We sell handling equipment to warehouses and small factories, and customers keep asking for a driverless vehicle that drives under a rack, lifts it and carries it to the next station. Please design one: 1,000 kg lifted and carried, 0.6 m/s loaded, own mass 250 kg at most. We expect 200 a year at a mid-range price. It follows the magnetic tape and floor tags that our customers already have, indoors on level, sealed concrete.

The racks are fixed. Their flat underside is 400 mm above the floor, with 1,050 mm clear between the legs and two open 24 mm holes, 676 mm apart across the vehicle, to stop the rack from wandering. Get the rack at least 25 mm off the floor, with the full lift done in under 8 seconds, and keep it up if the power fails. Aisles are tight, so it must turn on the spot inside a 1.4 m circle and drive equally well in both directions. From full speed with a load it has to stop within a metre for whatever is in its way, and fingers mustn't reach the lifting gear at any height.

It should last an 8-hour shift with half the trips empty, and charge itself at 48 V and up to 50 A on our existing floor dock. That has two brushes 64 mm apart, up to 30 mm high when free and pressed down to about 21 mm in use. Someone will park it the wrong way round, and that must do no harm. Customers service it themselves with hand tools. We have machining, sheet-metal, welding and painting in house, and the usual outside suppliers for castings, forgings, extrusions, mouldings, grinding, plating, electronics and catalogue drives.

# The design

**What the rack and the aisle decide**

Vehicle and load weigh 1,250 kg, or 12.3 kN. Rolling resistance of 2% takes 245 N and a start at 0.2 m/s² takes 250 N, so the drive needs about 500 N of pull. The lift raises 1,000 kg plus about 40 kg of deck and screws: 10.2 kN, or 2.55 kN at each of four corners. A rack that rocks on one diagonal puts 5.1 kN on each of two corners, and I size the lift for that.

The deck stands at 380 mm and its locating pins reach 390, under a rack at 400. A 50 mm stroke uses 20 mm to reach the rack and leaves 30 mm of lift.

With the safety edges on, square corners would sweep 2 × √(461² + 540²) = 1,420 mm, which is too much. Corners of 135 mm radius bring it down to 1,264 mm.

**Four screws, one motor**

A scissor lift is the obvious rival. With 700 mm arms folded to 100 mm, it needs 10.2 kN / 0.144 = 71 kN of push at the start, and it fills the middle, where the battery belongs. Hydraulics would need valves to hold the load without power. Four motors, one per screw, could tilt the rack if one stopped. I use four worm jacks joined by shafts in an H, with one 750 W servo.

Each jack turns a bronze nut on a Tr24 × 5 screw. The thread's slope is 5 / (π × 21.5) = 0.074, so it holds itself at ordinary greased friction, and the motor's brake backs it up. The motor gives 2.39 N m × 4 × 7.25 × 0.72 = 50 N m at the nuts. At 35% screw efficiency that is 21.9 kN, twice the need. At 8 mm/s the nuts turn at 96 rpm and the motor at 2,784 of its 3,000 rpm.

At the bottom of the stroke 5.1 turns of thread are engaged. On 169 mm² a turn, 5.1 kN gives 5.9 MPa, against about 10 for greased bronze.

Each jack has its own two guide shafts and top plate, so the four need no alignment with each other. The deck lies on sixteen polyurethane pads under shoulder screws, which let it bend without cocking the guides.

**Casters under the jacks, drives between them**

The casters stand 12 mm and 13 mm from the jack axes in plan, so the load stays at the corners. There the lift plate and the caster seats carry it across to the uprights around them, and the long members of the frame see little bending. With two sprung drive wheels taking 885 N each, two casters on a diagonal carry (12,260 − 1,770) / 2 = 5.25 kN, or 535 kg each, against a rating of 600.

The drive wheels sit at mid-length, 700 mm apart, so the vehicle turns about its own centre. A rocker beam that shared the load evenly would put 2 kN on each drive wheel, but it would have to pass through the corners that carry the jacks. Springs are enough. Two per wheel, at 6.2 N/mm and squeezed by 63 mm, give 780 N, and the unit's own weight adds about 105 N. At a friction of 0.6 the pair grips with 1,060 N, and still with 910 N when both wheels hang 10 mm into a dip.

Each wheel needs 250 N × 0.075 m = 19 N m. A 400 W servo through a 30:1 hub reducer gives 1.27 × 30 × 0.9 = 34 N m. The reducer's own bearings carry the wheel. The carrier slides on two ground shafts held at both ends, and the springs stand in the tyre's plane so that they do not cock it.

**Frame, deck and castings at 200 a year**

The frame is laser-cut S235: a 6.35 mm base, a 7.94 mm lift plate and 4.76 mm uprights. Tabs and slots locate the main plates for welding. The bolt holes for the jacks and gearboxes in the lift plate are drilled in a jig after welding, so weld distortion does not move them.

The deck is 30 mm aluminium, pocketed 18 mm deep and milled 10 mm thinner from below at its rim, where fingers need the room. If a rack bears only across mid-length, each side strip sees 2.45 kN × 350 mm = 858 N m. Where it is pocketed, its section has 173,000 mm⁴. That gives at most 858,000 × 19 / 173,000 = 94 MPa, where 6061-T6 yields at 240, and a sag of 4,905 × 700³ / (48 × 69,000 × 173,000) = 2.9 mm.

Eight hundred jack housings a year justify a sand-casting pattern. The housing has 1.5° of draft and is parted at its underside, with 2 mm of stock on machined faces. Screws, nuts, caps and shafts are turned, and the sliding shafts are ground and chromed. The tyre is TPU moulded onto a steel rim, held by a groove and knurled lands.

The shell is 2.28 mm aluminium, rolled, TIG-welded and painted. A one-piece plastic shell would need a mould over a metre long for 200 parts a year.

**Bought units**

I buy the servos, reducers, bevel boxes, couplings, worm sets, bearings, casters, scanners, tape sensors, tag reader, battery and control gear. The 48 V, 50 Ah pack holds 2.4 kWh, which allows an average of 300 W over 8 hours.

**Charging without a wrong way round**

Two copper strips under the base have their faces 21 mm above the floor. Their ends are bent up 15° over 35 mm, a rise of 9 mm, to take a free brush. The plus strip lies under the turning centre and the minus strip 64 mm to one side. Docked backwards, only plus meets a brush and no circuit closes. Plus also stays dead until a contactor closes. The 16 mm² leads, 80 A fuse and 100 A contactor suit 50 A; the pack's charge rating is still to be confirmed.

**Cables and grease**

Power and signal leads run along the frame, partly in two ducts, with free loops at the sprung drives. Everything on the shell passes through two plugs. Steel pipes, 4 mm in diameter, bring grease to the jacks from four nipples under the hatch.

**Assembly and service**

1. Weld and coat the frame.
2. Put in the drives from below and bolt their yokes from above. Their springs are slack until the preload nuts are wound down, so no press is needed.
3. Fit the electrical tray and power gear from above.
4. Drop in the gearboxes and jacks with their couplings slid back 24 mm, all jacks wound to one height.
5. Add the casters, shell, scanners, control plate and battery.
6. Fit the bellows, deck, pins and hatch.

The base is open beside the drive wheels, so a worn wheel comes off its hub from below. Fuse and isolator lie under the hatch. The battery comes out only with the deck off, which means sixteen screws.

**Check against the brief**

- 1,000 kg: missed for racks loaded off centre, and otherwise to be tested. Screws, motor, deck and casters hold by calculation; the lift plate and caster seats are not worked out, and must be before release. With the weight on one diagonal and the casters trailing, a load only (600 − 535) / 1,000 × 654 mm = 43 mm to one side can bring a caster to its rating, so racks must be loaded centrally. Customers will not always manage that, so the casters need a higher rating, worked out from the worst off-centre load. They can be no larger, since the present ones clear the base plate by only 3 mm as they swivel; whether such casters can be bought is to be checked.
- Rack off the floor: 30 mm less about 3 mm of deck sag leaves 27 mm, but the pads can give 2 mm more, and frame and casters yield too, so 25 mm isn't shown; to be worked out, with a longer stroke if needed, and to be tested. A rim of full thickness would sag about 2 mm, but room for fingers takes 10 mm off it, and with it about a quarter of the side strips' stiffness. Full lift: met, 6.3 s plus short ramps, of 8 s.
- Holding without power: met by the thread and brake: without any friction, 10,200 × 0.005 / (2π × 29) = 0.28 N m would reach the 3.2 N m brake. There is no hand lowering, so a dead vehicle keeps its rack up; a brake release and a crank must be added.
- Under the rack: met, 390 mm of 400 high over the pins and 925 mm of 1,050 wide over the safety edges.
- Rack holes: met, with pins at 676 mm that are 20.2 mm over corners, in 24 mm holes. Parking accuracy is to be tested.
- Turning circle: met, 1.26 m. Turning from rest under load is estimated at 290 N m against 370 N m of grip; to be tested.
- 0.6 m/s: met, at 2,290 motor rpm.
- Both directions: met in layout, with a scanner, tape sensor, stop button and safety edge at each end. Swinging the casters round to reverse under load takes an estimated 860 N of the 1,060 N of grip; to be tested.
- 250 kg: estimated at 246 kg; to be weighed.
- Stop within a metre: 0.24 m of braking at 0.75 m/s² plus reaction, about 0.3 m; to be tested. The scanners are not safety-rated and the edges protect only at creep speed, so this is obstacle detection and not certified protection of people, and for them the target is missed. Safety-rated scanners must replace them, with larger windows, a braking circuit rated to match and openings in the bulkheads, which stand only 75 mm behind the ends of the shell. The scanners see one level, about 150 mm up; for lower or overhanging objects the target is missed at full speed. A depth camera at each end must cover the rest and trigger the same stop; its view under a carried rack is to be tested.
- Fingers: met for the lifting gear, since the bellows closes the gap at every height. Outside it, a rim of full thickness would close to 18 mm above the shell, which can crush a finger. With 10 mm off its underside, 28 mm stays open, and 28 − 3 = 25 mm over the heads of the shell screws. The 20 mm between deck and rack still closes on fingers: a pressure-sensitive strip along the deck's edge must stop the lift if it is pressed before it reaches the rack.
- 8 hours: to be tested. Always loaded, I expect about 5, or 480 W. Empty trips may then take only 120 W, 79 W of it for the 24 V side; this must be worked out, and a larger pack fitted if it fails.
- Wrong-way parking: met electrically.
- Dock: to be tested. A free 30 mm brush meets the strips only 0.5 mm below the tips of their ramps. It passes 1 mm under the tape sensors, and their screw heads hang at 27 mm, 16 mm to the side of the minus brush's centre. Longer ramps, higher sensors and sunk screw heads are needed.
- Hand-tool service: met for battery, fuse and greasing, and for the drive wheels once the vehicle is raised on blocks. The pressed-in bushes and bearings need a press or puller, so I supply them ready fitted in exchange jacks and drive carriers, which cost more but go in with hand tools.
- Tape and tags: to be tested with the customers' own.
- Price: not costed; quotes are needed before release.

The main open point is the floor. Starting from rest over a 1 mm lip, the leading casters, which carry 387 / 674 of 10.49 kN when trailing, need 0.203 × 6.02 kN = 1,220 N, more than the 1,060 N of grip. Joints must be flush, which the customers have yet to confirm; otherwise the drive wheels need stronger springs.

The model that follows still has the present casters, scanners, charging ramps and tape sensors, and no cameras, hand lowering or finger strip. All of these hold up its release. The added weight may exceed the 4 kg in hand, and any excess must be saved elsewhere before release.

design.py (build123d, millimetres) builds the pieces and their assembly, and ends with product, the parts list, where each made piece names the folder of its shop programs. Its other words: bodies: what moves as one, the first standing still; joins: how the copies of a body hold; joints: a tree, each at 0 in the pose drawn; stops: copies that meet at the end of a range; couples: gears, screws, belts and cables; rolls: how it runs on the floor; springs: their two ends; cables: drawn only; order: each copy with the way it comes from, and how far; show: about six seconds of the product at work; along: threaded on before the wire is fixed; slings: cloth or cord fast to two bodies; carries: the load of its use; yearly: how many are made in a year; spec: the ratings, loads, sizes and flows of such a product; drives: what moves each axis; tools: tool points with their payload. Part 1 of 4:

FILE: design.py
import functools
import math

from build123d import *

# The front, with the button row, looks toward -y. The deck is down.

# ---------------------------------------------------------------- shell
half_width = 450
half_length = 529  # to the crown of each end
corner_r = 135
crown_angle = 8  # each half of the crowned end
crown_flat = 30  # between crown and corner, for the rolls to let go
skin_t = 2.28
skirt_z = 59
shell_top_z = 332
shoulder = 16  # 45 degree chamfer
shoulder_lip, shoulder_t = 6, 2.5
bellows = (752, 832, 45)  # the black guard under the deck: x, y, corner
pleat, bellows_folds, bellows_flange, pleat_tip = 12, 5, 1.5, 3  # ten faces open to 120, and the deck asks for 70
opening = (bellows[0] - 2 * pleat, bellows[1] - 2 * pleat, bellows[2] - pleat)  # in the shell's top
shell_screw_x, shell_screw_hole = 411, 6.5  # the holes take up what welding draws
shell_screw_ys = [182 * k for k in range(-2, 3)]
recess_y = 480  # flat back wall of each recess
recess_half = 298
recess_r = 15
ledge_z = 97
cheek_z = 183
brow_z = 282
weld_gap = 0.2
lens_z, lens_h, lens_r, lens_t = 251, 50, 8, 3
lens_from, lens_to = 377, 557  # along the wall, from the middle of the side
lens_play = 0.25
diffuser_lap = 8
edge_from, edge_z, edge_h, edge_out = 330, 68, 18, 11  # safety edge
edge_cap, edge_lip = 24, (2, 3)  # end caps; the lip of the foot that stands above the bulb: thickness, height
edge_lead_x, edge_lead_hole, edge_outlet = 170, 8, (6, 8)  # the outlet of its lead: diameter, length
skirt_rail, skirt_rail_z = (15.875, 3.175, 540), 62  # an angle behind each side: leg, wall, length
buffer, buffer_places = (20, 23, 6), [(way * 235, 103) for way in (1, -1)]  # behind each ledge: diameter, height, stud
scanner_window = (70, 78, 137)  # width, height, z of its middle
panel = (500, 80, 8)  # control plate: width, height, corner
panel_t, panel_z = 1.52, 225
panel_window = (464, 60)
panel_screws = [(120 * i, panel_z + 35 * j) for i in range(-2, 3) for j in (-1, 1)]
device_hole = 22.3  # IEC 60947-5-1, 22 mm devices
device_xs = [-210 + 60 * i for i in range(6)]  # stop, amber, red, green, metal button, key
small_button_hole = 16.2
small_buttons = [(138, panel_z + 18 * j) for j in (-1, 1)]
spare_hole, spare_x = 14, 204
rear_z = 229
rear_stop_x, rear_spare_x, socket_x = 168, -178, -248
socket_hole, socket_flange, socket_pitch = 20.2, 30, 23  # WS20 aviation socket with a square flange
sounder = (70, 76, 20)
sounder_pitch = 56

crown_sin, crown_cos = math.sin(math.radians(crown_angle)), math.cos(math.radians(crown_angle))
crown_r = (half_width - corner_r * (1 - crown_sin) - crown_flat * crown_cos) / crown_sin
side_half = half_length - crown_r * (1 - crown_cos) - crown_flat * crown_sin - corner_r * crown_cos
# A quarter of the outline from the middle of the right side to the middle of the rear: (length, radius or None)
wall_runs = [(side_half, None), (math.radians(90 - crown_angle) * corner_r, corner_r), (crown_flat, None), (math.radians(crown_angle) * crown_r, crown_r)]
quarter = sum(length for length, _ in wall_runs)
cheek_s = quarter - crown_r * math.asin(recess_half / crown_r)
tip_s = side_half + corner_r * math.asin((recess_y - side_half) / (corner_r - skin_t))  # where the recess runs out
edge_lead_s = quarter - crown_r * math.asin(edge_lead_x / crown_r)

# ---------------------------------------------------------------- deck
deck_z = 380
deck_size, deck_r, deck_t = (820, 850), 60, 30
deck_chamfer = 0.8
deck_rim = 10  # milled off its underside outside the bellows: 28 stay open for fingers, and 25 over the shell screws
jack_x, jack_y = 315, 350
deck_bolt_r, deck_bore = 30, (15, 12)  # four shoulder screws at each corner; counterbore and its depth
deck_bolt, deck_hole = (8, 20, 6, 11), 9.5  # ISO 7379: shoulder and its length, thread and its length
deck_pad, pad_pocket = (8, 22, 6), (26, 4)  # squeezed from 6.35; the pads let the deck bend and the frame twist without cocking the guides
pin_x = 338
pin_af, pin_h = 17.462, 10  # hexagon head
pin_thread = 20  # its M12 stud
pin_hole = (pin_thread + 1.5, 25)  # depth of its thread in the deck, and of the tap drill without its point
hatch = (528, 448, 8)
hatch_play = 1
hatch_t = 4.76
hatch_screws = [(253 * i, 214 * j) for i in (-1, 0, 1) for j in (-1, 0, 1) if i or j]
deck_window = (484, 406, 20)
pocket_depth, pocket_r = 18, 15
deck_pockets = [(i * 128, j * 324, 226, 140) for i in (1, -1) for j in (1, -1)] + [(i * 316, j * 152, 92, 248) for i in (1, -1) for j in (1, -1)]  # x, y, width, length
stroke, overrun = 50, 2  # to the hard stops

# ---------------------------------------------------------------- frame: a weldment of laser-cut plate
thin, base_t, thick = 4.76, 6.35, 7.94
base_z, shelf_z = 40, 253  # underside of the base plate, top of the lift plate
floor_z = base_z + base_t
web_top = shelf_z - thick
frame_plan = (850, 918, 60)
web_x, rib_y, rib_end = 210, 220, 415  # inner faces, and the outer end of a rib
rib_tab_x, rib_toe = 250, (431, 85, 125)  # the toe backs the skirt: its x, its top, the top of its ramp
bulkhead_y, bulkhead_half = 454, 365  # outer face
tab, tab_h, tab_play = 40, 4, 0.2
web_tab_ys = [-190, 190]
bay_half, bridge_half = 200, 50
drive_bay = (268, 160)  # the base is open outside this x, to this y
switch_notch = (270, 403, 192)  # room behind the panels: x, y and z where it begins
motor_notch = (100, 140)  # width, top
side_window = (324, 190, 110, 64)  # y, z, length, height: leads of the lamps
caster_x, caster_y, well_r = 327, 337, 108
caster_h, caster_d, caster_trail = 140, 100, 50
caster_plate, caster_holes = (135, 110, 8), (105, 80)
caster_tread, caster_crown, caster_leg, caster_axle = 30, 80, 12, 15  # twin wheels, one each side of the leg
seat_tab, seat_tab_ys, seat_ear = 30, (-60, 60), 16  # tabs in the web and an ear in the bulkhead set each seat's height
post_af, post_stud, post_neck = 15.875, 9, (4.6, 1.8)  # its M6 stud; diameter and length of the run-out
post_h = shell_top_z - skin_t - shelf_z

# ---------------------------------------------------------------- worm jacks, from the screw's axis on the lift plate
screw_d, screw_pitch = 24, 5  # ISO 2904 Tr24x5
screw_root, nut_bore, nut_root, thread_tip = 18.5, 19, 24.5, 1.8
rod_d, rod_z, screw_relief = 25, 14, 9  # above the thread the screw is a plain rod, for the wiper
nut_top, nut_end, nut_thread_top, nut_flange = 65.5, -24, 12, (48, 4)
worm_module, worm_starts, wheel_teeth = 2, 4, 29  # DIN 3976 set, 40 between centres
worm_x, worm_h = 40, 36
worm_pitch_d = 22.4
worm_lead = math.pi * worm_module * worm_starts
worm_d, worm_root, worm_tip, worm_flank = 26.4, 17.6, 1.3, 21  # worm_tip: width of the groove's floor
wheel_outside, wheel_face, wheel_hub, wheel_w, wheel_bore = 63.6, 16, 52, 20, 38
wheel_backlash, tip_play = 0.25, 0.4
worm_half, worm_seat, worm_neck, worm_end = 17, 32, 54, 80  # along the worm: thread, bearing shoulder, end of journal, end
bearing = (15, 32, 9)  # 6002
thrust = (35, 52, 12)  # 51107
thrust_z = worm_h - wheel_w / 2 - nut_flange[1] - thrust[2]
seal = (15, 26, 7)
wiper = (25, 35, 4)
jack_h, jack_r, jack_cavity, jack_half, jack_nose = 62, 45, 66, 44, 67
grease_port_x, grease_hole, grease_z = 52, 3, 16  # grease passes the worm, the wheel, the lower thrust bearing and a hole in the nut
grease_block, grease_way_ys, grease_outlet_z = (24, 36, 26), (-9, 9), 8  # one on each side, under the hatch, with a nipple for each of its two jacks
grease_pipe, grease_pipe_x = 4, 276
union_l, union_stud, elbow_h = 14, 5.5, 7  # pipe fittings: reach, M6 stud, and the height of the elbow's outlet
tube_d, tube_bore, tube_l, tube_recess = 44, 38, 100, (50, 3)
jack_draft, jack_stock = 1.5, 2
jack_foot_t, jack_foot_r, jack_spot = 12, 13, (16, 2)
jack_feet = [(-8, 57), (-8, -57), (-58, 0)]
guides = [(-48, 36), (-48, -36)]
guide_d, guide_boss, guide_pocket = 20, 20, 4
bush_d, jack_bush, carrier_bush, bush_flange = 28, 50, 30, (36, 3)
slip = 0.04  # off a shaft that slides or locates
bush_press = 0.04  # r6 in H7
cover_t, cover_spigot, end_play = 10, 12, 0.15
cover_screws = [(39.5 * math.cos(math.radians(a)), 39.5 * math.sin(math.radians(a))) for a in (60, 120, 240, 300)]
cap_d, cap_t, cap_screw_r = 48, 8, 20
collar_d, collar_screw_r, collar_bore, spigot_d = 44, 17, 6.5, 16
top_plate_t, top_plate_r, top_plate_lobe = 12, 42, 14
top_plate_z = deck_z - deck_t + pad_pocket[1] - deck_pad[2] - top_plate_t - shelf_z
collar_z = jack_h + cover_t + overrun
screw_end = nut_end - stroke - overrun
stop_disc_d = 34
guide_length = top_plate_z + guide_pocket + stroke - 6

# ---------------------------------------------------------------- line shafts and gearboxes of the H
shaft_d, key_w, key_l, key_deep, key_from = 14, 5, 18, 3, 3  # DIN 6885 A 5x5x18
shaft_z = shelf_z + worm_h
side_shaft_x = jack_x + worm_x
box, box_holes, box_shaft = 2 * worm_h, 58, 68  # cube of the bevel boxes and the reducer; pitch of its bolts; centre to shaft end
box_dowel, box_dowel_y = (6, 14), 20  # off centre, so that each bevel box goes on only the right way up
coupling_d, coupling_l, coupling_grip, coupling_back = 40, 60, 22, 24  # coupling_back: how far one slides back on its line shaft
set_screw_zs = (-20, 20)  # one on each key
shaft_gap = jack_y - worm_end - box_shaft
line_shaft_l = shaft_gap - 2 * (coupling_l - 2 * coupling_grip)
reducer_shaft = side_shaft_x - box_shaft - shaft_gap
reducer_face = 92
lift_ratio = 4
lift_servo = dict(flange=80, pilot=70, circle=90, shaft=19, shaft_l=35, length=175, screw=6)  # 750 W
limit_x, limit_y, limit_zs = 206, -220, (278, 278 + stroke)
limit_slot = (12.3, 6)  # width, and how far a switch can be set

# ---------------------------------------------------------------- sprung drives, from the wheel's axis at the carrier's middle
wheel_d, rim_d, rim_bore, tyre_w = 150, 134, 96, 50
rim_screw_r, rim_groove = 55.5, (10, 2)
track = 700
axle_z = wheel_d / 2
carrier_x, carrier_t = 294, 40
carrier_half, carrier_wing = 48, -20  # the body round the reducer; the underside of its wings
tower_half, tower_top = 20, 80
ear_half, ear_top = 155, -4
slide_y, rod_x, rod_y = 80, track / 2 - carrier_x, 130  # the springs stand in the tyre's plane, so that they do not cock the slides
spring_travel = 10  # each way
spring_d, spring_wire, spring_coils, spring_l, spring_free, spring_pocket = 40, 4, 9, 75, 138, 3  # 390 N each as fitted, 6.2 N/mm
arm_w, arm_t, arm_bolt_ys = 46, 9.53, (-12, 12)
slide_d, slide_collar, slide_spigot = 19.85, 25, 8  # the play takes up the pitch of the two shafts, warm or cold
foot_bolts, foot_hole = [(-42, 20), (-42, -20)], 9.5
yoke_t, yoke_lug = 16, 16
yoke_z = web_top - yoke_t - axle_z
yoke_bolt_ys, yoke_dowel_y = (-125, -35, 35, 125), 53
seat_t, seat_spigot = 4, 8
rod_l = 200
hub_screw_r = 36
wheel_ratio = 30
wheel_servo = dict(flange=60, pilot=50, circle=70, shaft=14, shaft_l=30, length=160, screw=5)  # 400 W

# ---------------------------------------------------------------- electrics
bracket_t = 3.04
scanner_y, scanner_z, scanner_w, scanner_h = 495, 104, 50, 70  # Hokuyo UST
scanner_pitch = 40
scanner_bolts = [(i * 29, z) for i in (1, -1) for z in (124, 162)]  # a key reaches them through the window, beside the scanner
scanner_lead_z, guide_lead_z = 124, 78
lead_hole = 16  # bushed
guide_sensor = (180, 32, 22)
guide_sensor_y, guide_sensor_z, guide_sensor_pitch = 489, 31, 160
guide_bolts = [(i * 60, guide_lead_z) for i in (1, -1)]
reader_y, reader_size, reader_pitch = -240, (80, 80, 18), 64
reader_window = (130, 130, 20)  # it hangs under the tray and looks through the base, clear of the dock's brush
contact_block, contact_strip = (130, 100, 14), (30, 104, 4.76)
ramp_l, ramp_angle, ramp_r = 35, 15, 8  # both ends of a strip are bent up: they take a brush that stands up to 9 too high
contact_x, strip_screw_y = 32, 32  # plus lies under the turning centre and minus beside it: docked the wrong way round, only plus meets the dock
contact_bolts = [(contact_x + i * 56, j * 38) for i in (1, -1) for j in (1, -1)]
contact_window = (96, 92, 8)
contact_sleeve, sleeve_hole = (6.4, 14, 16), 15  # copper, loose in the block: the stud clamps strip, sleeve and lug, and no plastic
stud_spring, strip_washer = (6.4, 14, 1.5), (6.4, 12, 1.6)  # DIN 6796, drawn pressed flat; ISO 7089
stud_nut_h, lug_t, lug_reach, lug_h = 5.2, 2, 14, 22
strip_z = base_z - contact_block[2]  # the back of the strips
lug_z = strip_z + contact_sleeve[2]
battery, battery_y = (310, 230, 225), 200
strap_w, strap_t, strap_r, strap_foot, strap_xs = 31.75, 3, 4.5, 26, (-70, 70)
strap_pad = (30, 200, 4)  # squeezed from 6
strap_half, strap_h = battery[1] / 2 + 2, battery[2] + strap_pad[2]
strap_bolt_y = battery[1] / 2 + strap_t + 16
battery_stops = [(i * (battery[0] / 2 + 7), battery_y + j * 70) for i in (1, -1) for j in (1, -1)]
power_y = 385
contactor_xs = (-25, 45, 115)  # charge, drives A, drives B
switch_gear_x, isolator_y, fuse_y = -226, 66, 156  # on the lift plate, right under the hatch
grease_block_at = (-switch_gear_x, isolator_y)
resistor, resistor_places = (28, 52, 26), [(170, power_y, floor_z), (switch_gear_x, -fuse_y, shelf_z)]  # precharge, braking
power_pitch, fuse_h, contact_stud_l = 68, 24, 35
tray, tray_y, tray_lift = (340, 350), -240, 12
tray_z = floor_z + tray_lift + thin
reader_z = tray_z - thin
tray_bolts = [(i * 158, tray_y + j * 163) for i in (1, -1) for j in (1, -1)]
driver, driver_y, driver_xs, driver_pitch = (36, 120, 85), -160, (-150, -100, 150), 134  # left wheel, lift, right wheel
rail_x, rail_l, rail_pitch = 25, 190, 176
terminals_x, converter_x, relay_x = -22, 44, 94
terminal_block, converter, safety_relay, rail_step = (60, 70, 50), (52, 90, 62), (45, 100, 110), 16
driver_plug_ys, plug_h = {"control": -42, "encoder": -14, "motor": 14, "supply": 42}, 8
controller_plug_xs, controller_plug_y = range(-54, 55, 18), -32
controller, controller_at, controller_pitch = (140, 90, 40), (-80, -325), 154
board, board_at, board_holes, board_lift = (110, 80, 1.6), (100, -325), (100, 70), 10
board_plugs = {"supply": (-37, 31), **{f"lamp {k}": (36 - 14 * k, 31) for k in range(1, 5)}, "sounder": (36, 31), "charge coil": (48, 18),
               "bus": (-48, -8), "panel": (-14, -31), "lower switch": (20, -31), "upper switch": (34, -31)}
duct, duct_z, duct_screws = (36, 520, 50), 195, (-200, 200)
connector, connector_z, connector_pitch, hood_h = (44, 26, 22), 178, 58, 22  # the shell's two plugs: width, height and depth of the socket
connector_bolts = [(way * connector_pitch / 2 - edge_lead_x, connector_z) for way in (1, -1)]
lamp_t, lamp_run = 3, 20


# ================================================================ outline of the shell
def wall_point(s, inset=0):
    """Place and heading on the outline, s along it from the middle of the right side, inset from the outer face."""
    if s < 0:
        x, y, heading = wall_point(-s, inset)
        return x, -y, -heading
    if s > quarter + 1e-6:
        x, y, heading = wall_point(2 * quarter - s, inset)
        return -x, y, math.pi - heading
    x, y, heading = half_width, 0, 0
    for length, radius in wall_runs:
        run = min(s, length)
        if radius:
            turned = heading + run / radius
            x, y, heading = x + radius * (math.cos(turned) - math.cos(heading)), y + radius * (math.sin(turned) - math.sin(heading)), turned
        else:
            x, y = x - run * math.sin(heading), y + run * math.cos(heading)
        s -= run
    return x - inset * math.cos(heading), y - inset * math.sin(heading), heading


def wall_edges(start, end, inset=0):
    """The lines and arcs of the outline between two places."""
    breaks = [sum(length for length, _ in wall_runs[:k]) for k in (1, 2, 3)]
    breaks = [way * s for s in breaks + [2 * quarter - s for s in breaks] for way in (1, -1)]
    stops = [start, *sorted(s for s in breaks if start + 0.01 < s < end - 0.01), end]
    edges = []
    for a, b in zip(stops, stops[1:]):
        p, m, q = (wall_point(s, inset) for s in (a, (a + b) / 2, b))
        edges.append(Edge.make_line(p[:2], q[:2]) if abs(p[2] - q[2]) < 1e-9 else Edge.make_three_point_arc(p[:2], m[:2], q[:2]))
    return edges


def wall_band(start, end, outer, inner):
    """A strip in plan that follows the outline between two insets."""
    ends = [Edge.make_line(wall_point(s, outer)[:2], wall_point(s, inner)[:2]) for s in (start, end)]
    return Face(Wire([*wall_edges(start, end, outer), ends[1], *wall_edges(start, end, inner), ends[0]]))


def plan_face(inset):
    """The whole plan, inset from the outer face."""
    half = wall_edges(-quarter, quarter, inset)
    return Face(Wire([*half, *(edge.rotate(Axis.Z, 180) for edge in half)]))


def wall_plane(s, z=0):
    """Tangent to the outer face: x along the wall, y up, z outward."""
    x, y, heading = wall_point(s)
    return Plane((x, y, z), x_dir=(-math.sin(heading), math.cos(heading), 0), z_dir=(math.cos(heading), math.sin(heading), 0))


def across_wall(s, z=0):
    """Square to the wall: x outward from the outer face, y up."""
    x, y, heading = wall_point(s)
    return Plane((x, y, z), x_dir=(math.cos(heading), math.sin(heading), 0), z_dir=(math.sin(heading), -math.cos(heading), 0))


def wall_patch(start, end, z0, z1, r, outer, inner):
    """A patch that follows the wall, with round corners cut square to it."""
    with BuildPart(mode=Mode.PRIVATE) as patch:
        extrude(Pos(Z=z0) * wall_band(start, end, outer, inner), z1 - z0, dir=(0, 0, 1))
        for s, way in ((start, -1), (end, 1)):
            with BuildSketch(wall_plane(s - way * r / 2, (z0 + z1) / 2)):
                with Locations((way * r / 2, 0)):
                    Rectangle(2 * r, z1 - z0 + 2)
                with Locations((way * (0.01 - 1.5 * r), 0)):
                    RectangleRounded(4 * r, z1 - z0 + 0.02, r, mode=Mode.SUBTRACT)
            extrude(amount=20, both=True, mode=Mode.SUBTRACT)
    return patch.part


# ================================================================ shell: a TIG weldment, ground flush, filled and sprayed
def make_shell_wall():
    with BuildPart() as wall:
        extrude(Pos(Z=skirt_z) * wall_band(-quarter, quarter, 0, skin_t), shell_top_z - shoulder - skirt_z, dir=(0, 0, 1))
        add(wall_patch(lens_from, lens_to, lens_z - lens_h / 2, lens_z + lens_h / 2, lens_r, -1, skin_t + 1), mode=Mode.SUBTRACT)
        extrude(Pos(Z=ledge_z) * wall_band(tip_s, quarter + 5, -1, skin_t + 1), cheek_z - ledge_z, dir=(0, 0, 1), mode=Mode.SUBTRACT)
        extrude(Pos(Z=ledge_z) * wall_band(cheek_s + 2 * recess_r, quarter + 5, -1, skin_t + 1), brow_z - ledge_z, dir=(0, 0, 1), mode=Mode.SUBTRACT)
        with BuildSketch(wall_plane(cheek_s)) as cheek:
            Polygon((-2 * recess_r, cheek_z - 5), (3 * recess_r, cheek_z - 5), (3 * recess_r, brow_z), (0, brow_z), (0, cheek_z), (-2 * recess_r, cheek_z), align=None)
            fillet([v for v in cheek.vertices() if abs(v.X) < 0.01], recess_r)
        extrude(amount=10, both=True, mode=Mode.SUBTRACT)
        split(bisect_by=Plane.XZ, keep=Keep.BOTTOM)
        mirror(about=Plane.XZ)
        with Locations(wall_plane(-edge_lead_s, edge_z)):
            Hole(edge_lead_hole / 2, 10)
    return wall.part


def make_skirt_rail():
    leg, wall, length = skirt_rail
    with BuildPart() as rail:
        with BuildSketch(Plane.XZ):
            Polygon((0, 0), (leg, 0), (leg, wall), (wall, wall), (wall, leg), (0, leg), align=None)
        extrude(amount=length / 2, both=True)
    return rail.part


def shoulder_section():
    """Extruded section (outward, z): the chamfer, with a backing lip behind the wall and one under the top."""
    low, flat, deep = shell_top_z - shoulder, shell_top_z - skin_t, skin_t + shoulder_t
    return [(0, low), (-shoulder, shell_top_z), (-shoulder, flat), (-shoulder - shoulder_lip, flat), (-shoulder - shoulder_lip, shell_top_z - deep),
            (-shoulder, shell_top_z - deep), (-deep, low), (-deep, low - shoulder_lip), (-skin_t, low - shoulder_lip), (-skin_t, low)]


def make_shoulder():
    with BuildPart() as rim:
        with BuildSketch(across_wall(0)):
            Polygon(*shoulder_section(), align=None)
        sweep(path=Wire(wall_edges(0, 2 * quarter)))
    return rim.part


def make_shell_top():
    with BuildPart() as top:
        with BuildSketch():
            add(plan_face(shoulder + weld_gap / 2))
            RectangleRounded(*opening, mode=Mode.SUBTRACT)
            with Locations([(way * shell_screw_x, y) for way in (1, -1) for y in shell_screw_ys]):
                Circle(shell_screw_hole / 2, mode=Mode.SUBTRACT)
        extrude(amount=skin_t)
    return top.part


def recess_blank():
    """The back wall of a recess, seen from outside."""
    tip_x = wall_point(tip_s, skin_t)[0] - weld_gap
    with BuildSketch(mode=Mode.PRIVATE) as blank:
        with Locations((0, (ledge_z + brow_z) / 2)):
            Rectangle(2 * tip_x, brow_z - ledge_z + 12)
        with Locations([(way * (recess_half + 10 + 50), cheek_z + 10 + 60) for way in (1, -1)]):
            RectangleRounded(100, 120, 10, mode=Mode.SUBTRACT)
        with Locations((0, scanner_window[2])):
            RectangleRounded(*scanner_window[:2], 2, mode=Mode.SUBTRACT)
    return blank.sketch


def make_front_wall():
    with BuildPart() as wall:
        with BuildSketch():
            add(recess_blank())
            with Locations((0, panel_z)):
                RectangleRounded(*panel_window, 4, mode=Mode.SUBTRACT)
            with Locations(panel_screws):
                Circle(4.2 / 2, mode=Mode.SUBTRACT)  # M3 clinch nuts
        extrude(amount=skin_t)
    return wall.part


def make_rear_wall():
    with BuildPart() as wall:
        with BuildSketch():
            add(recess_blank())
            for x, d in ((rear_stop_x, device_hole), (rear_spare_x, spare_hole), (socket_x, socket_hole), (0, 12), (sounder_pitch / 2, 4.5), (-sounder_pitch / 2, 4.5)):
                with Locations((-x, rear_z)):
                    Circle(d / 2, mode=Mode.SUBTRACT)
            with Locations(grid(socket_pitch, socket_pitch, -socket_x, rear_z)):
                Circle(4.2 / 2, mode=Mode.SUBTRACT)  # M3 clinch nuts
        extrude(amount=skin_t)
    return wall.part


hood_end = wall_point(tip_s, skin_t)[0] - 8


def make_recess_hood():
    """One strip forms both cheeks and the soffit of the brow."""
    with BuildPart() as hood:
        with BuildSketch(Plane.XZ.offset(-recess_y)) as strip:
            inner = [(hood_end, cheek_z), (recess_half, cheek_z), (recess_half, brow_z)]
            outer = [(recess_half + skin_t, brow_z + skin_t), (recess_half + skin_t, cheek_z + skin_t), (hood_end, cheek_z + skin_t)]
            Polygon(*[(-x, z) for x, z in inner], *inner[::-1], *outer[::-1], *[(-x, z) for x, z in outer], align=None)
            for z, r in ((cheek_z, recess_r), (cheek_z + skin_t, recess_r - skin_t), (brow_z, recess_r), (brow_z + skin_t, recess_r + skin_t)):
                fillet([v for v in strip.vertices() if abs(v.Y - z) < 0.01 and recess_half - 0.01 < abs(v.X) < recess_half + skin_t + 0.01], r)
        extrude(amount=recess_y - half_length)
        extrude(plan_face(skin_t + weld_gap), shell_top_z, dir=(0, 0, 1), mode=Mode.INTERSECT)
    return hood.part


def make_ledge():
    with BuildPart() as ledge:
        with BuildSketch():
            add(plan_face(skin_t + weld_gap / 2))
            with Locations((0, recess_y)):
                Rectangle(2 * hood_end, 100, align=(Align.CENTER, Align.MIN), mode=Mode.INTERSECT)
        extrude(amount=skin_t)
    return ledge.part


def make_lens():
    with BuildPart() as lens:
        add(wall_patch(lens_from + lens_play, lens_to - lens_play, lens_play - lens_h / 2, lens_h / 2 - lens_play, lens_r, skin_t - lens_t, skin_t))
    return lens.part


def make_diffuser():  # carries the lens and is bonded to the wall behind its window
    with BuildPart() as diffuser:
        add(wall_patch(lens_from - diffuser_lap, lens_to + diffuser_lap, -lens_h / 2 - diffuser_lap, lens_h / 2 + diffuser_lap, lens_r, skin_t, skin_t + lens_t))
    return diffuser.part


def make_control_plate():
    with BuildPart() as plate:
        with BuildSketch():
            with Locations((0, panel_z)):
                RectangleRounded(*panel)
            for places, d in (([(x, panel_z) for x in device_xs], device_hole), (small_buttons, small_button_hole), ([(spare_x, panel_z)], spare_hole), (panel_screws, 3.4)):
                with Locations(places):
                    Circle(d / 2, mode=Mode.SUBTRACT)
        extrude(amount=panel_t)
    return plate.part


def make_safety_edge():
    with BuildPart() as edge:
        for start, end, grow in ((edge_from + edge_cap, 2 * quarter - edge_from - edge_cap, 0), (edge_from, edge_from + edge_cap, 1.5), (2 * quarter - edge_from - edge_cap, 2 * quarter - edge_from, 1.5)):
            with BuildSketch(across_wall(start, edge_z)) as section:
                Rectangle(edge_out + grow, edge_h + 2 * grow, align=(Align.MIN, Align.CENTER))
                fillet(section.vertices().group_by(Axis.X)[-1], edge_h / 2 - 1)
                Rectangle(edge_lip[0], edge_h / 2 + grow + edge_lip[1], align=(Align.MIN, Align.MIN))
            sweep(path=Wire(wall_edges(start, end)).moved(Pos(Z=edge_z)))
        with Locations(wall_plane(2 * quarter - edge_lead_s, edge_z) * Pos(Z=1)):
            Cylinder(edge_outlet[0] / 2, edge_outlet[1] + 1, align=DOWN)
    return edge.part


# ================================================================ helpers
CLEARANCE = {3: 3.4, 4: 4.5, 5: 5.5, 6: 6.6, 8: 9, 10: 11, 12: 13.5}
PITCH = {3: 0.5, 4: 0.7, 5: 0.8, 6: 1, 8: 1.25, 10: 1.5, 12: 1.75}
UP = (Align.CENTER, Align.CENTER, Align.MIN)
DOWN = (Align.CENTER, Align.CENTER, Align.MAX)


def ring_of(r, count, start=0):
    return [(r * math.cos(math.radians(start + 360 * k / count)), r * math.sin(math.radians(start + 360 * k / count))) for k in range(count)]


def grid(dx, dy, x=0, y=0):
    return [(x + i * dx / 2, y + j * dy / 2) for i in (1, -1) for j in (1, -1)]


def turned(*points):
    """A solid of revolution about z from (diameter, z) points."""
    with BuildPart(mode=Mode.PRIVATE) as part:
        with BuildSketch(Plane.XZ):
            Polygon(*[(d / 2, z) for d, z in points], align=None)
        revolve(axis=Axis.Z)
    return part.part


def blind_thread(size, depth, drilled=None):
    """A tapped hole below z = 0, with the tap drill running on past it."""
    core, drilled = size - PITCH[size], drilled or depth + 3 * PITCH[size]
    return turned((0, 0), (size, 0), (size, -depth), (core, -depth), (core, -drilled), (0, -drilled - 0.18 * core))


def helical_groove(r_floor, r_mouth, floor, flank, lead, z):
    """One turn of a right-hand groove with straight flanks, starting on +x at z."""
    mouth = floor / 2 + abs(r_mouth - r_floor) * math.tan(math.radians(flank))
    section = Face(Wire.make_polygon([(r_floor, 0, z - floor / 2), (r_mouth, 0, z - mouth), (r_mouth, 0, z + mouth), (r_floor, 0, z + floor / 2)]))
    return Solid.sweep(section, Edge.make_helix(lead, lead, r_floor, center=(0, 0, z)), is_frenet=True)


def keyway(z):
    """The seat of a key, on the +x side of a line shaft or worm."""
    with BuildPart(mode=Mode.PRIVATE) as seat:
        with BuildSketch(Plane.YZ.offset(shaft_d / 2 - key_deep)):
            with Locations((0, z)):
                SlotOverall(key_l, key_w, rotation=90)
        extrude(amount=key_w)
    return seat.part


def bent_section(points, t, r):
    """The section of a bent strip: points follow the face that has the metal on its left."""
    ways = [(Vector(b) - Vector(a)).normalized() for a, b in zip(points, points[1:])]
    lefts = [Vector(-w.Y, w.X) for w in ways]
    shifts = [lefts[0], *((a + b) / (1 + a.dot(b)) for a, b in zip(lefts, lefts[1:])), lefts[-1]]
    other = [Vector(p) + shift * t for p, shift in zip(points, shifts)]
    with BuildSketch(mode=Mode.PRIVATE) as section:
        Polygon(*points, *[(p.X, p.Y) for p in other[::-1]], align=None)
        for k in range(1, len(points) - 1):
            left_turn = ways[k - 1].cross(ways[k]).Z > 0
            for corner, radius in ((Vector(points[k]), r + t * left_turn), (other[k], r + t * (not left_turn))):
                fillet(section.vertices().sort_by_distance(corner)[0], radius)
    face = section.face()
    return face if face.normal_at().Z > 0 else -face


# ================================================================ deck
flag_screws = [(limit_x - 36, limit_y + way * 10) for way in (1, -1)]
jacks = [Pos(side * jack_x, end * jack_y, shelf_z) * Rot(Z=90 - 90 * side) for side in (1, -1) for end in (-1, 1)]
deck_bolts = [(x + dx, y + dy) for x, y in grid(2 * jack_x, 2 * jack_y) for dx, dy in ring_of(deck_bolt_r, 4)]


def make_deck():
    with BuildPart() as deck:
        with BuildSketch():
            RectangleRounded(*deck_size, deck_r)
        extrude(amount=deck_t)
        chamfer(deck.edges().group_by(Axis.Z)[-1], deck_chamfer)
        with BuildSketch():
            RectangleRounded(*deck_window)
        extrude(amount=deck_t, mode=Mode.SUBTRACT)
        with BuildSketch(Plane.XY.offset(deck_t)):
            RectangleRounded(*hatch)
        extrude(amount=-hatch_t, mode=Mode.SUBTRACT)
        with BuildSketch():
            for x, y, w, l in deck_pockets:
                with Locations((x, y)):
                    RectangleRounded(w, l, pocket_r)
        extrude(amount=pocket_depth, mode=Mode.SUBTRACT)
        with BuildSketch():
            Rectangle(deck_size[0] + 2, deck_size[1] + 2)
            RectangleRounded(bellows[0] + 2, bellows[1] + 2, bellows[2] + 1, mode=Mode.SUBTRACT)
        extrude(amount=deck_rim, mode=Mode.SUBTRACT)
        with Locations([(x, y, deck_t) for x, y in deck_bolts]):
            CounterBoreHole(deck_hole / 2, deck_bore[0] / 2, deck_bore[1])
        with Locations(deck_bolts):
            Cylinder(pad_pocket[0] / 2, pad_pocket[1], align=UP, mode=Mode.SUBTRACT)
        with Locations((pin_x, 0, deck_t), (-pin_x, 0, deck_t)):
            add(blind_thread(12, *pin_hole), mode=Mode.SUBTRACT)
        with Locations([(x, y, deck_t - hatch_t) for x, y in hatch_screws]):
            add(blind_thread(4, 9), mode=Mode.SUBTRACT)
        with Locations([Pos(x, y) * Rot(X=180) for x, y in flag_screws]):
            add(blind_thread(5, 11), mode=Mode.SUBTRACT)
    return deck.part


def make_hatch():
    with BuildPart() as lid:
        with BuildSketch():
            RectangleRounded(hatch[0] - 2 * hatch_play, hatch[1] - 2 * hatch_play, hatch[2] - hatch_play)
        extrude(amount=hatch_t)
        with Locations([(x, y, hatch_t) for x, y in hatch_screws]):
            CounterSinkHole(CLEARANCE[4] / 2, 2.24 * 4 / 2, counter_sink_angle=90)
    return lid.part


def make_locating_pin():
    with BuildPart() as pin:
        with BuildSketch():
            RegularPolygon(pin_af / 2, 6, major_radius=False)
        extrude(amount=pin_h)
        add(turned((0, 0), (22, 0), (22, pin_h - 4), (14, pin_h), (0, pin_h)), mode=Mode.INTERSECT)
        add(turned((0, 0), (9.4, 0), (9.4, -4), (12, -4), (12, 1.3 - pin_thread), (9.4, -pin_thread), (0, -pin_thread)))
    return pin.part


def make_bellows():
    """Shuts the gap under the deck at every height, so that no finger reaches the jacks or their shafts. Drawn folded."""
    height = deck_z - deck_t - shell_top_z
    rise = (height - 2 * bellows_flange) / (2 * bellows_folds)
    creases = [(k % 2 * (pleat - pleat_tip) - pleat, bellows_flange + k * rise) for k in range(2 * bellows_folds + 1)]
    with BuildSketch(mode=Mode.PRIVATE) as plan:
        RectangleRounded(*bellows)
    with BuildPart() as guard:
        with BuildSketch(Plane.XZ):
            with Locations((bellows[0] / 2, 0)):
                Polygon((-pleat, 0), (0, 0), (0, bellows_flange), *[(x + pleat_tip, z) for x, z in creases], (0, height - bellows_flange), (0, height), (-pleat, height), *creases[::-1], align=None)
        sweep(path=plan.wire())
    return guard.part


def make_limit_flag():
    """Hangs from the deck, 2 from the proximity switches; its edge is on the lower one when down, on the upper one when up."""
    drop = deck_z - deck_t - limit_zs[0]
    with BuildPart() as flag:
        with BuildSketch(Plane.XZ):
            add(bent_section([(23, -drop), (23, 0), (-12, 0)], bracket_t, bracket_t))
        extrude(amount=20, both=True)
        with Locations((0, 10), (0, -10)):
            Hole(CLEARANCE[5] / 2, 2 * bracket_t)
    return flag.part


# ================================================================ frame
def slots(width):
    """Slots for the tabs of the webs and ribs, in the sketch of the base or the lift plate."""
    with Locations([(side * (web_x + thin / 2), y) for side in (1, -1) for y in web_tab_ys]):
        Rectangle(width, tab + 2 * tab_play, mode=Mode.SUBTRACT)
    with Locations(grid(2 * rib_tab_x, 2 * rib_y + thin)):
        Rectangle(tab + 2 * tab_play, width, mode=Mode.SUBTRACT)


power_bolts = [(x, power_y + way * power_pitch / 2) for x in (*contactor_xs, resistor_places[0][0]) for way in (1, -1)]
base_threads = {5: power_bolts + contact_bolts,
                6: tray_bolts + battery_stops + [(x, battery_y + way * strap_bolt_y) for x in strap_xs for way in (1, -1)],
                8: [(side * (carrier_x + x), way * slide_y + y) for side in (1, -1) for way in (side, -side) for x, y in foot_bolts]}
box_dowels = [(side * side_shaft_x, box_dowel_y) for side in (1, -1)]
jack_bolts = [tuple((jack * Pos(foot)).position)[:2] for jack in jacks for foot in jack_feet]
box_bolts = [place for x in (side_shaft_x, -side_shaft_x, 0) for place in grid(box_holes, box_holes, x)]
post_places = [(side * shell_screw_x, y) for side in (1, -1) for y in shell_screw_ys]
limit_bolts = [(limit_x + 22, limit_y + way * 26) for way in (1, -1)]
switch_gear_bolts = [(switch_gear_x, y + way * power_pitch / 2) for y in (isolator_y, fuse_y, resistor_places[1][1]) for way in (1, -1)]
grease_bolts = [(side * grease_block_at[0], side * grease_block_at[1] + way * power_pitch / 2) for side in (1, -1) for way in (1, -1)]
shelf_threads = {5: limit_bolts + switch_gear_bolts + grease_bolts, 6: box_bolts + post_places, 8: jack_bolts}
bulkhead_threads = {3: scanner_bolts, 4: guide_bolts + connector_bolts, 6: buffer_places}


def make_base_plate():
    """Open to the sides at the drive wheels, so that a worn one comes off its hub from below."""
    with BuildPart() as plate:
        with BuildSketch():
            RectangleRounded(*frame_plan)
            with Locations(grid(2 * caster_x, 2 * caster_y)):
                Circle(well_r, mode=Mode.SUBTRACT)
            with Locations(grid(2 * bulkhead_half + 100, 2 * rib_y + 272)):
                Rectangle(100, 240, mode=Mode.SUBTRACT)
            for x, w, l in ((190, 170, motor_notch[0] - 10), (drive_bay[0] + 100, 200, 2 * drive_bay[1])):
                with Locations((x, 0), (-x, 0)):
                    RectangleRounded(w, l, 6, mode=Mode.SUBTRACT)
            with Locations((contact_x, 0)):
                RectangleRounded(*contact_window, mode=Mode.SUBTRACT)
            with Locations((0, reader_y)):
                RectangleRounded(*reader_window, mode=Mode.SUBTRACT)
            for places, w in (([(0, battery_y)], 100), ([(side * 130, reader_y) for side in (1, -1)], 70)):
                with Locations(places):
                    RectangleRounded(w, 190, 20, mode=Mode.SUBTRACT)
            slots(thin + 2 * tab_play)
            for size, places in base_threads.items():
                with Locations(places):
                    Circle(size / 2, mode=Mode.SUBTRACT)
        extrude(amount=base_t)
    return plate.part


def make_lift_plate():
    """H-shaped and left as rolled: each jack carries its own guides and stands in a pilot hole, and its bolts are drilled for after welding."""
    with BuildPart() as plate:
        with BuildSketch():
            RectangleRounded(*frame_plan)
            with Locations((0, bridge_half + 250), (0, -bridge_half - 250)):
                RectangleRounded(2 * bay_half, 500, 20, mode=Mode.SUBTRACT)
            with Locations(grid(2 * 352, 2 * 135)):
                RectangleRounded(76, 140, 20, mode=Mode.SUBTRACT)
            with Locations(jacks):
                with Locations((0, 0, -shelf_z)):
                    Circle(tube_d / 2 + tab_play, mode=Mode.SUBTRACT)
                    with Locations(guides):
                        Circle(guide_d / 2 + 2, mode=Mode.SUBTRACT)
            with Locations([(side * carrier_x, y) for side in (1, -1) for y in yoke_bolt_ys]):
                Circle(CLEARANCE[10] / 2, mode=Mode.SUBTRACT)
            with Locations([(side * carrier_x, yoke_dowel_y) for side in (1, -1)]):
                Circle(8.3 / 2, mode=Mode.SUBTRACT)
            with Locations([(side * carrier_x, -yoke_dowel_y) for side in (1, -1)]):
                SlotOverall(11, 8.3, rotation=90, mode=Mode.SUBTRACT)
            with Locations(box_dowels):
                Circle((box_dowel[0] - 0.02) / 2, mode=Mode.SUBTRACT)
            slots(5.7)  # the narrowest that the laser cuts in this plate
            for size, places in shelf_threads.items():
                with Locations(places):
                    Circle(size / 2, mode=Mode.SUBTRACT)
        extrude(amount=thick)
    return plate.part


def upright(start, end, tabs):
    """A plate between the base and the lift plate, with tabs into both."""
    with Locations((start, floor_z)):
        Rectangle(end - start, web_top - floor_z, align=(Align.MIN, Align.MIN))
    for place in tabs:
        with Locations((place, (floor_z + web_top) / 2)):
            Rectangle(tab, web_top - floor_z + 2 * tab_h)


def make_web():
    half = bulkhead_y - thin
    with BuildPart() as web:
        with BuildSketch():
            upright(-half, half, web_tab_ys)
            with Locations((0, motor_notch[1] - 100)):
                RectangleRounded(motor_notch[0], 200, 20, mode=Mode.SUBTRACT)
            for way in (1, -1):
                with Locations((way * (switch_notch[1] + 50), switch_notch[2] + 50)):
                    RectangleRounded(100, 100, 12, mode=Mode.SUBTRACT)
                with Locations((way * side_window[0], side_window[1])):
                    RectangleRounded(*side_window[2:], 15, mode=Mode.SUBTRACT)
                with Locations((way * 145, 110)):
                    RectangleRounded(120, 80, 20, mode=Mode.SUBTRACT)
                with Locations([(way * caster_y + y, caster_h + thick / 2) for y in seat_tab_ys]):
                    Rectangle(seat_tab + 2 * tab_play, thick + 2 * tab_play, mode=Mode.SUBTRACT)
            with Locations([(y, duct_z) for y in duct_screws]):
                Circle(4 / 2, mode=Mode.SUBTRACT)
        extrude(amount=thin)
    return web.part


def make_rib():
    with BuildPart() as rib:
        with BuildSketch():
            upright(web_x + thin, rib_end, [rib_tab_x])
            Polygon((rib_end, floor_z), (rib_toe[0], floor_z), rib_toe[:2], (rib_end, rib_toe[2]), align=None)
            with Locations((jack_x, 86), (jack_x, 192)):
                RectangleRounded(120, 46, 20, mode=Mode.SUBTRACT)
        extrude(amount=thin)
    return rib.part


def make_bulkhead():
    with BuildPart() as plate:
        with BuildSketch():
            with Locations((0, floor_z)):
                Rectangle(2 * bulkhead_half, web_top - floor_z, align=(Align.CENTER, Align.MIN))
            with Locations((0, switch_notch[2] + 50)):
                RectangleRounded(2 * switch_notch[0], 100, 15, mode=Mode.SUBTRACT)
            with Locations((140, 125), (-140, 125)):
                RectangleRounded(90, 80, 20, mode=Mode.SUBTRACT)
            with Locations([(way * bulkhead_half, caster_h + thick / 2) for way in (1, -1)]):
                Rectangle(2 * (seat_ear + tab_play), thick + 2 * tab_play, mode=Mode.SUBTRACT)
            for d, places in (*bulkhead_threads.items(), (lead_hole + 1, [(0, scanner_lead_z), (0, guide_lead_z)])):
                with Locations(places):
                    Circle(d / 2, mode=Mode.SUBTRACT)
        extrude(amount=thin)
    return plate.part


def make_caster_seat():
    """Turned over, one plate serves all corners."""
    with BuildPart() as seat:
        with BuildSketch():
            inner, near, far = web_x + thin - caster_x, rib_y + thin - caster_y, bulkhead_y - thin - caster_y
            end, outer, side = bulkhead_half - caster_x, caster_plate[0] / 2 + 4, caster_plate[1] / 2 + 6
            Polygon((inner, near + 20), (inner + 20, near), (end, near), (outer, -side), (outer, side), (end, far), (end, far + thin), (end - seat_ear, far + thin), (end - seat_ear, far),
                    (inner + 20, far), (inner, far - 20), align=None)
            with Locations([(inner, y) for y in seat_tab_ys]):
                Rectangle(2 * tab_h, seat_tab)
            with Locations(grid(*caster_holes)):
                Circle(10 / 2, mode=Mode.SUBTRACT)
        extrude(amount=thick)
    return seat.part


def make_shell_post():
    with BuildPart() as post:
        with BuildSketch():
            RegularPolygon(post_af / 2, 6, major_radius=False)
        extrude(amount=post_h)
        neck_d, neck_z = post_neck[0], -post_neck[1]
        add(turned((0, 0), (neck_d, 0), (neck_d, neck_z), (6, neck_z), (6, 0.7 - post_stud), (neck_d, -post_stud), (0, -post_stud)))
        with Locations((0, 0, post_h)):
            add(blind_thread(5, 12), mode=Mode.SUBTRACT)
    return post.part


# ================================================================ worm jack
@functools.cache
def jack_casting(stock=0):
    """The housing as it leaves the sand, parted at its underside."""
    with BuildPart(mode=Mode.PRIVATE) as casting:
        with BuildSketch() as plan:
            Circle(jack_r + 1.5)
            with Locations((jack_nose / 2 - 4, 0)):
                RectangleRounded(jack_nose + 8, 2 * (jack_half + jack_stock + 1.5), 8)
            with Locations(guides):
                Circle(guide_boss + 1.5)
            for x, y in guides:
                with Locations((x / 2, y)):
                    Rectangle(-x, 2 * (jack_half + jack_stock + 1.5 - abs(y)))
            fillet([v for v in plan.vertices() if guides[0][0] - 1 < v.X < -20], 5)
        extrude(amount=jack_h + stock, taper=jack_draft)
        with BuildSketch():
            with Locations((jack_feet[0][0], 0)):
                SlotCenterToCenter(2 * jack_feet[0][1], 2 * jack_foot_r, rotation=90)
            with Locations((jack_feet[2][0] - jack_foot_r, 0)):
                RectangleRounded(50, 2 * guides[0][1], jack_foot_r + 2, align=(Align.MIN, Align.CENTER))
        extrude(amount=jack_foot_t, taper=jack_draft)
        fillet([casting.edges().sort_by_distance((x, math.copysign(jack_half + jack_stock, y), jack_foot_t))[0] for x, y in jack_feet[:2]], 2.5)
        if stock:
            extrude(casting.faces().sort_by(Axis.Z)[0], stock)
    return casting.part


def worm_end_plane(way):
    return Plane((worm_x, way * jack_half, worm_h), x_dir=(1, 0, 0), z_dir=(0, way, 0))


def make_jack_housing():
    with BuildPart() as housing:
        add(jack_casting())
        for way in (1, -1):
            with Locations((worm_x - cap_d / 2 - 2, way * jack_half, 0)):
                Box(80, 10, jack_h, align=(Align.MIN, Align.MIN if way > 0 else Align.MAX, Align.MIN), mode=Mode.SUBTRACT)
        add(turned((0, 0), (tube_recess[0], 0), tube_recess, (thrust[0] + 0.1, tube_recess[1]), (thrust[0] + 0.1, thrust_z), (thrust[1] + 0.2, thrust_z), (thrust[1] + 0.2, thrust_z + 8),
                   (jack_cavity, thrust_z + 8), (jack_cavity, jack_h - 0.5), (jack_cavity + 1, jack_h), (0, jack_h)), mode=Mode.SUBTRACT)
        with Locations(worm_end_plane(1), worm_end_plane(-1)):
            add(turned((0, 0), (bearing[1] + 1, 0), (bearing[1], -0.5), (bearing[1], -jack_half), (0, -jack_half)), mode=Mode.SUBTRACT)
            with Locations(ring_of(cap_screw_r, 3)):
                add(blind_thread(4, 9.5), mode=Mode.SUBTRACT)
        with Locations(guides):
            add(turned((0, 0), (guide_d + 2, 0), (guide_d + 2, jack_h - jack_bush), (bush_d, jack_h - jack_bush), (bush_d, jack_h - 0.5), (bush_d + 1, jack_h), (0, jack_h)), mode=Mode.SUBTRACT)
        with Locations([(x, y, jack_h) for x, y in cover_screws]):
            add(blind_thread(5, 11.5), mode=Mode.SUBTRACT)
        with Locations((grease_port_x, 0, jack_h)):
            add(turned((0, 0), (6, 0), (6, -9), (5, -9), (5, worm_h - jack_h), (0, worm_h - jack_h)), mode=Mode.SUBTRACT)
        with Locations([(x, y, jack_foot_t) for x, y in jack_feet]):
            CounterBoreHole(CLEARANCE[8] / 2, jack_spot[0] / 2, jack_spot[1], depth=jack_foot_t)
    return housing.part


cover_roof = worm_h + wheel_w / 2 + thrust[2] + end_play - jack_h
cover_outside = [(jack_cavity - slip - 1, -cover_spigot), (jack_cavity - slip, 0.5 - cover_spigot), (jack_cavity - slip, 0), (2 * jack_r, 0), (2 * jack_r, cover_t)]
hub_room, wiper_z = nut_top + 0.5 - jack_h, cover_t - wiper[2] - 0.5
cover_inside = [(thrust[1] + 1.2, -cover_spigot), (thrust[1] + 0.2, 0.5 - cover_spigot), (thrust[1] + 0.2, cover_roof), (thrust[0] + 1.1, cover_roof), (thrust[0] + 0.1, cover_roof + 0.5),
                (thrust[0] + 0.1, hub_room), (rod_d + 2, hub_room), (rod_d + 2, wiper_z), (wiper[1], wiper_z), (wiper[1], cover_t - 0.5), (wiper[1] + 1, cover_t)]


def make_jack_cover():
    with BuildPart() as cover:
        add(turned(*cover_outside, *cover_inside[::-1]))
        with Locations(cover_screws):
            Hole(CLEARANCE[5] / 2)
    return cover.part


cap_spigot = jack_half - worm_seat - bearing[2] - end_play
cap_outside = [(bearing[1] - slip - 1, -cap_spigot), (bearing[1] - slip, 0.5 - cap_spigot), (bearing[1] - slip, 0), (cap_d, 0), (cap_d, cap_t)]
cap_inside = [(seal[1] + 1, -cap_spigot), (seal[1], 0.5 - cap_spigot), (seal[1], cap_t - 2), (seal[0] + 3, cap_t - 2), (seal[0] + 3, cap_t)]


def make_seal_cap():
    with BuildPart() as cap:
        add(turned(*cap_outside, *cap_inside[::-1]))
        with PolarLocations(cap_screw_r, 3):
            Hole(CLEARANCE[4] / 2)
    return cap.part


blind_d, blind_top = 26, worm_end - jack_half + 5
blind_outside = [*cap_outside, (blind_d, cap_t), (blind_d, blind_top - 1), (blind_d - 2, blind_top)]
blind_inside = [*cap_inside[:2], (seal[1], 0), (seal[0] + 3, 0), (seal[0] + 3, blind_top - 3)]


def make_blind_cap():
    """Closes the far side of the jack and guards the free end of the worm."""
    with BuildPart() as cap:
        add(turned(*blind_outside, (0, blind_top), (0, blind_inside[-1][1]), *blind_inside[::-1]))
        with PolarLocations(cap_screw_r, 3):
            Hole(CLEARANCE[4] / 2)
    return cap.part

def make_worm():
    """Bought, hardened and ground; double-ended, so that one jack serves all corners."""
    journal = bearing[0] + 0.01
    half = [(shaft_d - 1.02, worm_end), (shaft_d - 0.02, worm_end - 0.5), (shaft_d - 0.02, worm_neck), (journal, worm_neck - 1.5), (journal, worm_seat), (worm_root - 0.5, worm_seat),
            (worm_root - 0.5, worm_half + 2), (worm_d, worm_half - 2)]
    with BuildPart() as worm:
        add(turned((0, worm_end), *half, *[(d, -z) for d, z in half[::-1]], (0, -worm_end)))
        for start in range(worm_starts):
            for turn in (-1, 0):
                add(helical_groove(worm_root / 2, worm_d / 2 + 0.3, worm_tip, worm_flank, worm_lead, turn * worm_lead).rotate(Axis.Z, 360 * start / worm_starts), mode=Mode.SUBTRACT)
        for way in (1, -1):
            add(keyway(way * (worm_end - key_from - key_l / 2)), mode=Mode.SUBTRACT)
    return worm.part


def tooth_gap(z):
    """The gap that a thread of the worm sweeps out of its wheel, z from the wheel's middle."""
    reach, pitch_r = math.sqrt((worm_d / 2 + tip_play) ** 2 - z * z), worm_module * wheel_teeth / 2

    def flank(r, way):
        angles = []
        for u in (worm_x - r + (reach - worm_x + r) * (k / 60) ** 2 for k in range(61)):
            half = (math.pi * worm_module / 2 + wheel_backlash) / 2 - (math.hypot(u, z) - worm_pitch_d / 2) * math.tan(math.radians(worm_flank))
            along, turn = worm_lead * math.atan2(z, u) / math.tau + way * half, math.acos(min(1, (worm_x - u) / r))
            angles += [a - (r * math.sin(a) - along) / pitch_r for a in (turn, -turn)]
        angle = way * max(way * a for a in angles)
        return Vector(r * math.cos(angle), r * math.sin(angle), z)

    radii = [worm_x - reach + (wheel_outside / 2 + tip_play - worm_x + reach) * k / 5 for k in range(6)]
    left, right = ([flank(r, way) for r in radii] for way in (1, -1))
    return Face(Wire([Edge.make_spline(left), Edge.make_line(left[-1], right[-1]), Edge.make_spline(right[::-1]), Edge.make_line(right[0], left[0])]))


def make_worm_wheel():
    """Bought with its worm: throated, so that the teeth bear along a line."""
    with BuildPart() as wheel:
        with BuildSketch(Plane.XZ):
            with Locations((wheel_bore / 2, 0)):
                Rectangle((wheel_hub - wheel_bore) / 2, wheel_w, align=(Align.MIN, Align.CENTER))
                Rectangle((wheel_outside - wheel_bore) / 2, wheel_face, align=(Align.MIN, Align.CENTER))
            with Locations((worm_x, 0)):
                Circle(worm_root / 2 + tip_play, mode=Mode.SUBTRACT)
        revolve(axis=Axis.Z)
        gap = loft([tooth_gap(k * (wheel_face + 1) / 8) for k in range(-4, 5)], mode=Mode.PRIVATE)
        with PolarLocations(0, wheel_teeth, 180 / wheel_teeth):
            add(gap, mode=Mode.SUBTRACT)
        Box(wheel_bore / 2 + 2.3, key_w, wheel_w, align=(Align.MIN, Align.CENTER, Align.CENTER), mode=Mode.SUBTRACT)
    return wheel.part


hub_d, wheel_seat, wheel_z = thrust[0] - 0.02, wheel_bore - 0.02, worm_h - wheel_w / 2
nut_upper = [(hub_d - 1, nut_top), (hub_d, nut_top - 0.5), (hub_d, wheel_z + wheel_w - 0.2), (wheel_seat - 1, wheel_z + wheel_w - 0.2), (wheel_seat, wheel_z + wheel_w - 0.7), (wheel_seat, wheel_z), (nut_flange[0], wheel_z)]
nut_lower = [(hub_d - 1, nut_end), (hub_d, nut_end + 0.5), (hub_d, wheel_z - nut_flange[1]), (nut_flange[0], wheel_z - nut_flange[1])]
nut_way = [(rod_d + 2, nut_top), (rod_d + 1, nut_top - 0.5), (rod_d + 1, nut_thread_top), (nut_bore, nut_thread_top - 1.5)]
nut_mouth = [(nut_root + 0.5, nut_end), (nut_bore, nut_end + 1.5)]


def make_lift_nut():
    """Its flange stands on the lower thrust bearing and carries the keyed worm wheel."""
    with BuildPart() as nut:
        add(turned(*nut_upper, *nut_lower[::-1], *nut_mouth, *nut_way[::-1]))
        for turn in range(-6, 3):
            add(helical_groove(nut_root / 2, nut_bore / 2 - 0.3, thread_tip, 15, screw_pitch, turn * screw_pitch), mode=Mode.SUBTRACT)
        with Locations(((wheel_bore - shaft_d) / 2, 0)):
            add(keyway(worm_h), mode=Mode.SUBTRACT)
        with Locations(Plane.YZ * Pos(0, grease_z)):
            Cylinder(grease_hole / 2, hub_d, align=UP, mode=Mode.SUBTRACT)
    return nut.part


screw_groove_z = screw_pitch / 2  # where a groove crosses +x: half a pitch from the nut's
screw_outline = [(screw_root - 0.5, screw_end), (screw_d, screw_end + 2), (screw_d, rod_z - screw_relief - 2), (screw_root - 0.5, rod_z - screw_relief), (screw_root - 0.5, rod_z),
                 (screw_d, rod_z), (rod_d - slip, rod_z + 1.5), (rod_d - slip, collar_z), (collar_d, collar_z), (collar_d, top_plate_z),
                 (spigot_d - slip, top_plate_z), (spigot_d - slip, top_plate_z + 5.5), (spigot_d - slip - 1, top_plate_z + 6)]


def make_lift_screw():
    with BuildPart() as screw:
        add(turned((0, screw_end), *screw_outline, (0, top_plate_z + 6)))
        for turn in range(-17, 1):
            add(helical_groove(screw_root / 2, screw_d / 2 + 0.3, thread_tip, 15, screw_pitch, screw_groove_z + turn * screw_pitch), mode=Mode.SUBTRACT)
        with Locations([(x, y, top_plate_z) for x, y in ring_of(collar_screw_r, 4, 45)]):
            Hole(5 / 2, top_plate_z - collar_z)
        with Locations(Pos(Z=screw_end) * Rot(X=180)):
            add(blind_thread(10, 18), mode=Mode.SUBTRACT)
    return screw.part


tube_outside = [(tube_d - 2, -tube_l), (tube_d, 1 - tube_l), (tube_d, 0.2), (tube_recess[0] - 0.1, 0.2), (tube_recess[0] - 0.1, tube_recess[1])]
tube_floor, tube_vent = 2, 2


def make_protection_tube():
    """Closes the jack from below and keeps its grease; it is also the jack's pilot in the lift plate."""
    with BuildPart() as tube:
        add(turned((tube_vent, -tube_l), *tube_outside, (tube_bore, tube_recess[1]), (tube_bore, tube_floor - tube_l), (tube_vent, tube_floor - tube_l)))
    return tube.part


def make_stop_disc():
    with BuildPart() as disc:
        Cylinder(stop_disc_d / 2, thick, align=DOWN)
        Hole(CLEARANCE[10] / 2)
    return disc.part


def top_plate_outline():
    with BuildSketch(mode=Mode.PRIVATE) as outline:
        Circle(top_plate_r)
        for x, y in guides:
            SlotCenterPoint((x / 2, y / 2), (x, y), 2 * top_plate_lobe)
        fillet([v for v in outline.vertices() if v.X < 0 and abs(math.hypot(v.X, v.Y) - top_plate_r) < 0.01], 10)
    return outline.face()


def make_top_plate():
    """Waisted, so that a key passes it to the jack's three bolts."""
    with BuildPart() as plate:
        extrude(top_plate_outline(), top_plate_t, dir=(0, 0, 1))
        add(turned((0, 0), (spigot_d + 1, 0), (spigot_d, 0.5), (spigot_d, top_plate_t), (0, top_plate_t)), mode=Mode.SUBTRACT)
        with Locations(guides):
            add(turned((0, 0), (guide_d + 1, 0), (guide_d, 0.5), (guide_d, guide_pocket), (0, guide_pocket)), mode=Mode.SUBTRACT)
        with Locations((0, 0, top_plate_t)):
            with PolarLocations(deck_bolt_r, 4):
                Hole(deck_bolt[2] / 2)
            with PolarLocations(collar_screw_r, 4, 45):
                CounterBoreHole(CLEARANCE[5] / 2, 5, collar_bore)
            with Locations(guides):
                CounterSinkHole(CLEARANCE[8] / 2, 2.24 * 8 / 2 + 0.3, counter_sink_angle=90)
    return plate.part


def make_guide_shaft():
    with BuildPart() as shaft:
        Cylinder((guide_d - slip) / 2, guide_length, align=DOWN)
        chamfer(shaft.edges().filter_by(GeomType.CIRCLE), 0.7)
        add(blind_thread(8, 16), mode=Mode.SUBTRACT)
    return shaft.part


def make_line_shaft():
    with BuildPart() as shaft:
        Cylinder((shaft_d - 0.02) / 2, line_shaft_l)
        chamfer(shaft.edges().filter_by(GeomType.CIRCLE), 0.5)
        for way in (1, -1):
            add(keyway(way * (line_shaft_l / 2 - key_from - key_l / 2)), mode=Mode.SUBTRACT)
    return shaft.part


# ================================================================ sprung drive
def carrier_outline():
    """Seen along the axle: the body round the reducer, towers for the bushes and ears for the spring arms."""
    inner, outer = slide_y - tower_half, slide_y + tower_half
    with BuildSketch(mode=Mode.PRIVATE) as outline:
        half = [(carrier_half - 18, -carrier_half), (carrier_half, 18 - carrier_half), (carrier_half, carrier_wing), (ear_half, carrier_wing), (ear_half, ear_top), (outer, ear_top),
                (outer, tower_top), (inner, tower_top), (inner, carrier_half)]
        Polygon(*half, *[(-y, z) for y, z in half[::-1]], align=None)
        inside = [v for v in outline.vertices() if (round(abs(v.X)), round(v.Y)) in (half[2], half[5], half[8])]
        fillet(inside, 6.8)
    return outline.face()


def make_carrier():
    pilot = wheel_servo["pilot"] + slip
    with BuildPart() as carrier:
        with BuildSketch(Plane.YZ):
            add(carrier_outline())
        extrude(amount=carrier_t / 2, both=True)
        with Locations(Plane.YZ):
            add(turned((0, -carrier_t / 2), (pilot + 1, -carrier_t / 2), (pilot, 0.5 - carrier_t / 2), (pilot, carrier_t / 2 - 0.5), (pilot + 1, carrier_t / 2), (0, carrier_t / 2)), mode=Mode.SUBTRACT)
        with Locations(Plane.ZY.offset(carrier_t / 2)):
            with PolarLocations(hub_screw_r, 4):
                CounterBoreHole(CLEARANCE[8] / 2, 14 / 2, 12)
            with Locations(ring_of(wheel_servo["circle"] / 2, 4, 45)):
                add(blind_thread(5, 12), mode=Mode.SUBTRACT)
        with Locations((0, slide_y), (0, -slide_y)):
            add(turned((0, tower_top), (bush_d + 1, tower_top), (bush_d, tower_top - 0.5), (bush_d, carrier_wing + 0.5), (bush_d + 1, carrier_wing), (0, carrier_wing)), mode=Mode.SUBTRACT)
        with Locations([(0, way * rod_y + y) for way in (1, -1) for y in arm_bolt_ys]):
            Hole(8 / 2)
    return carrier.part
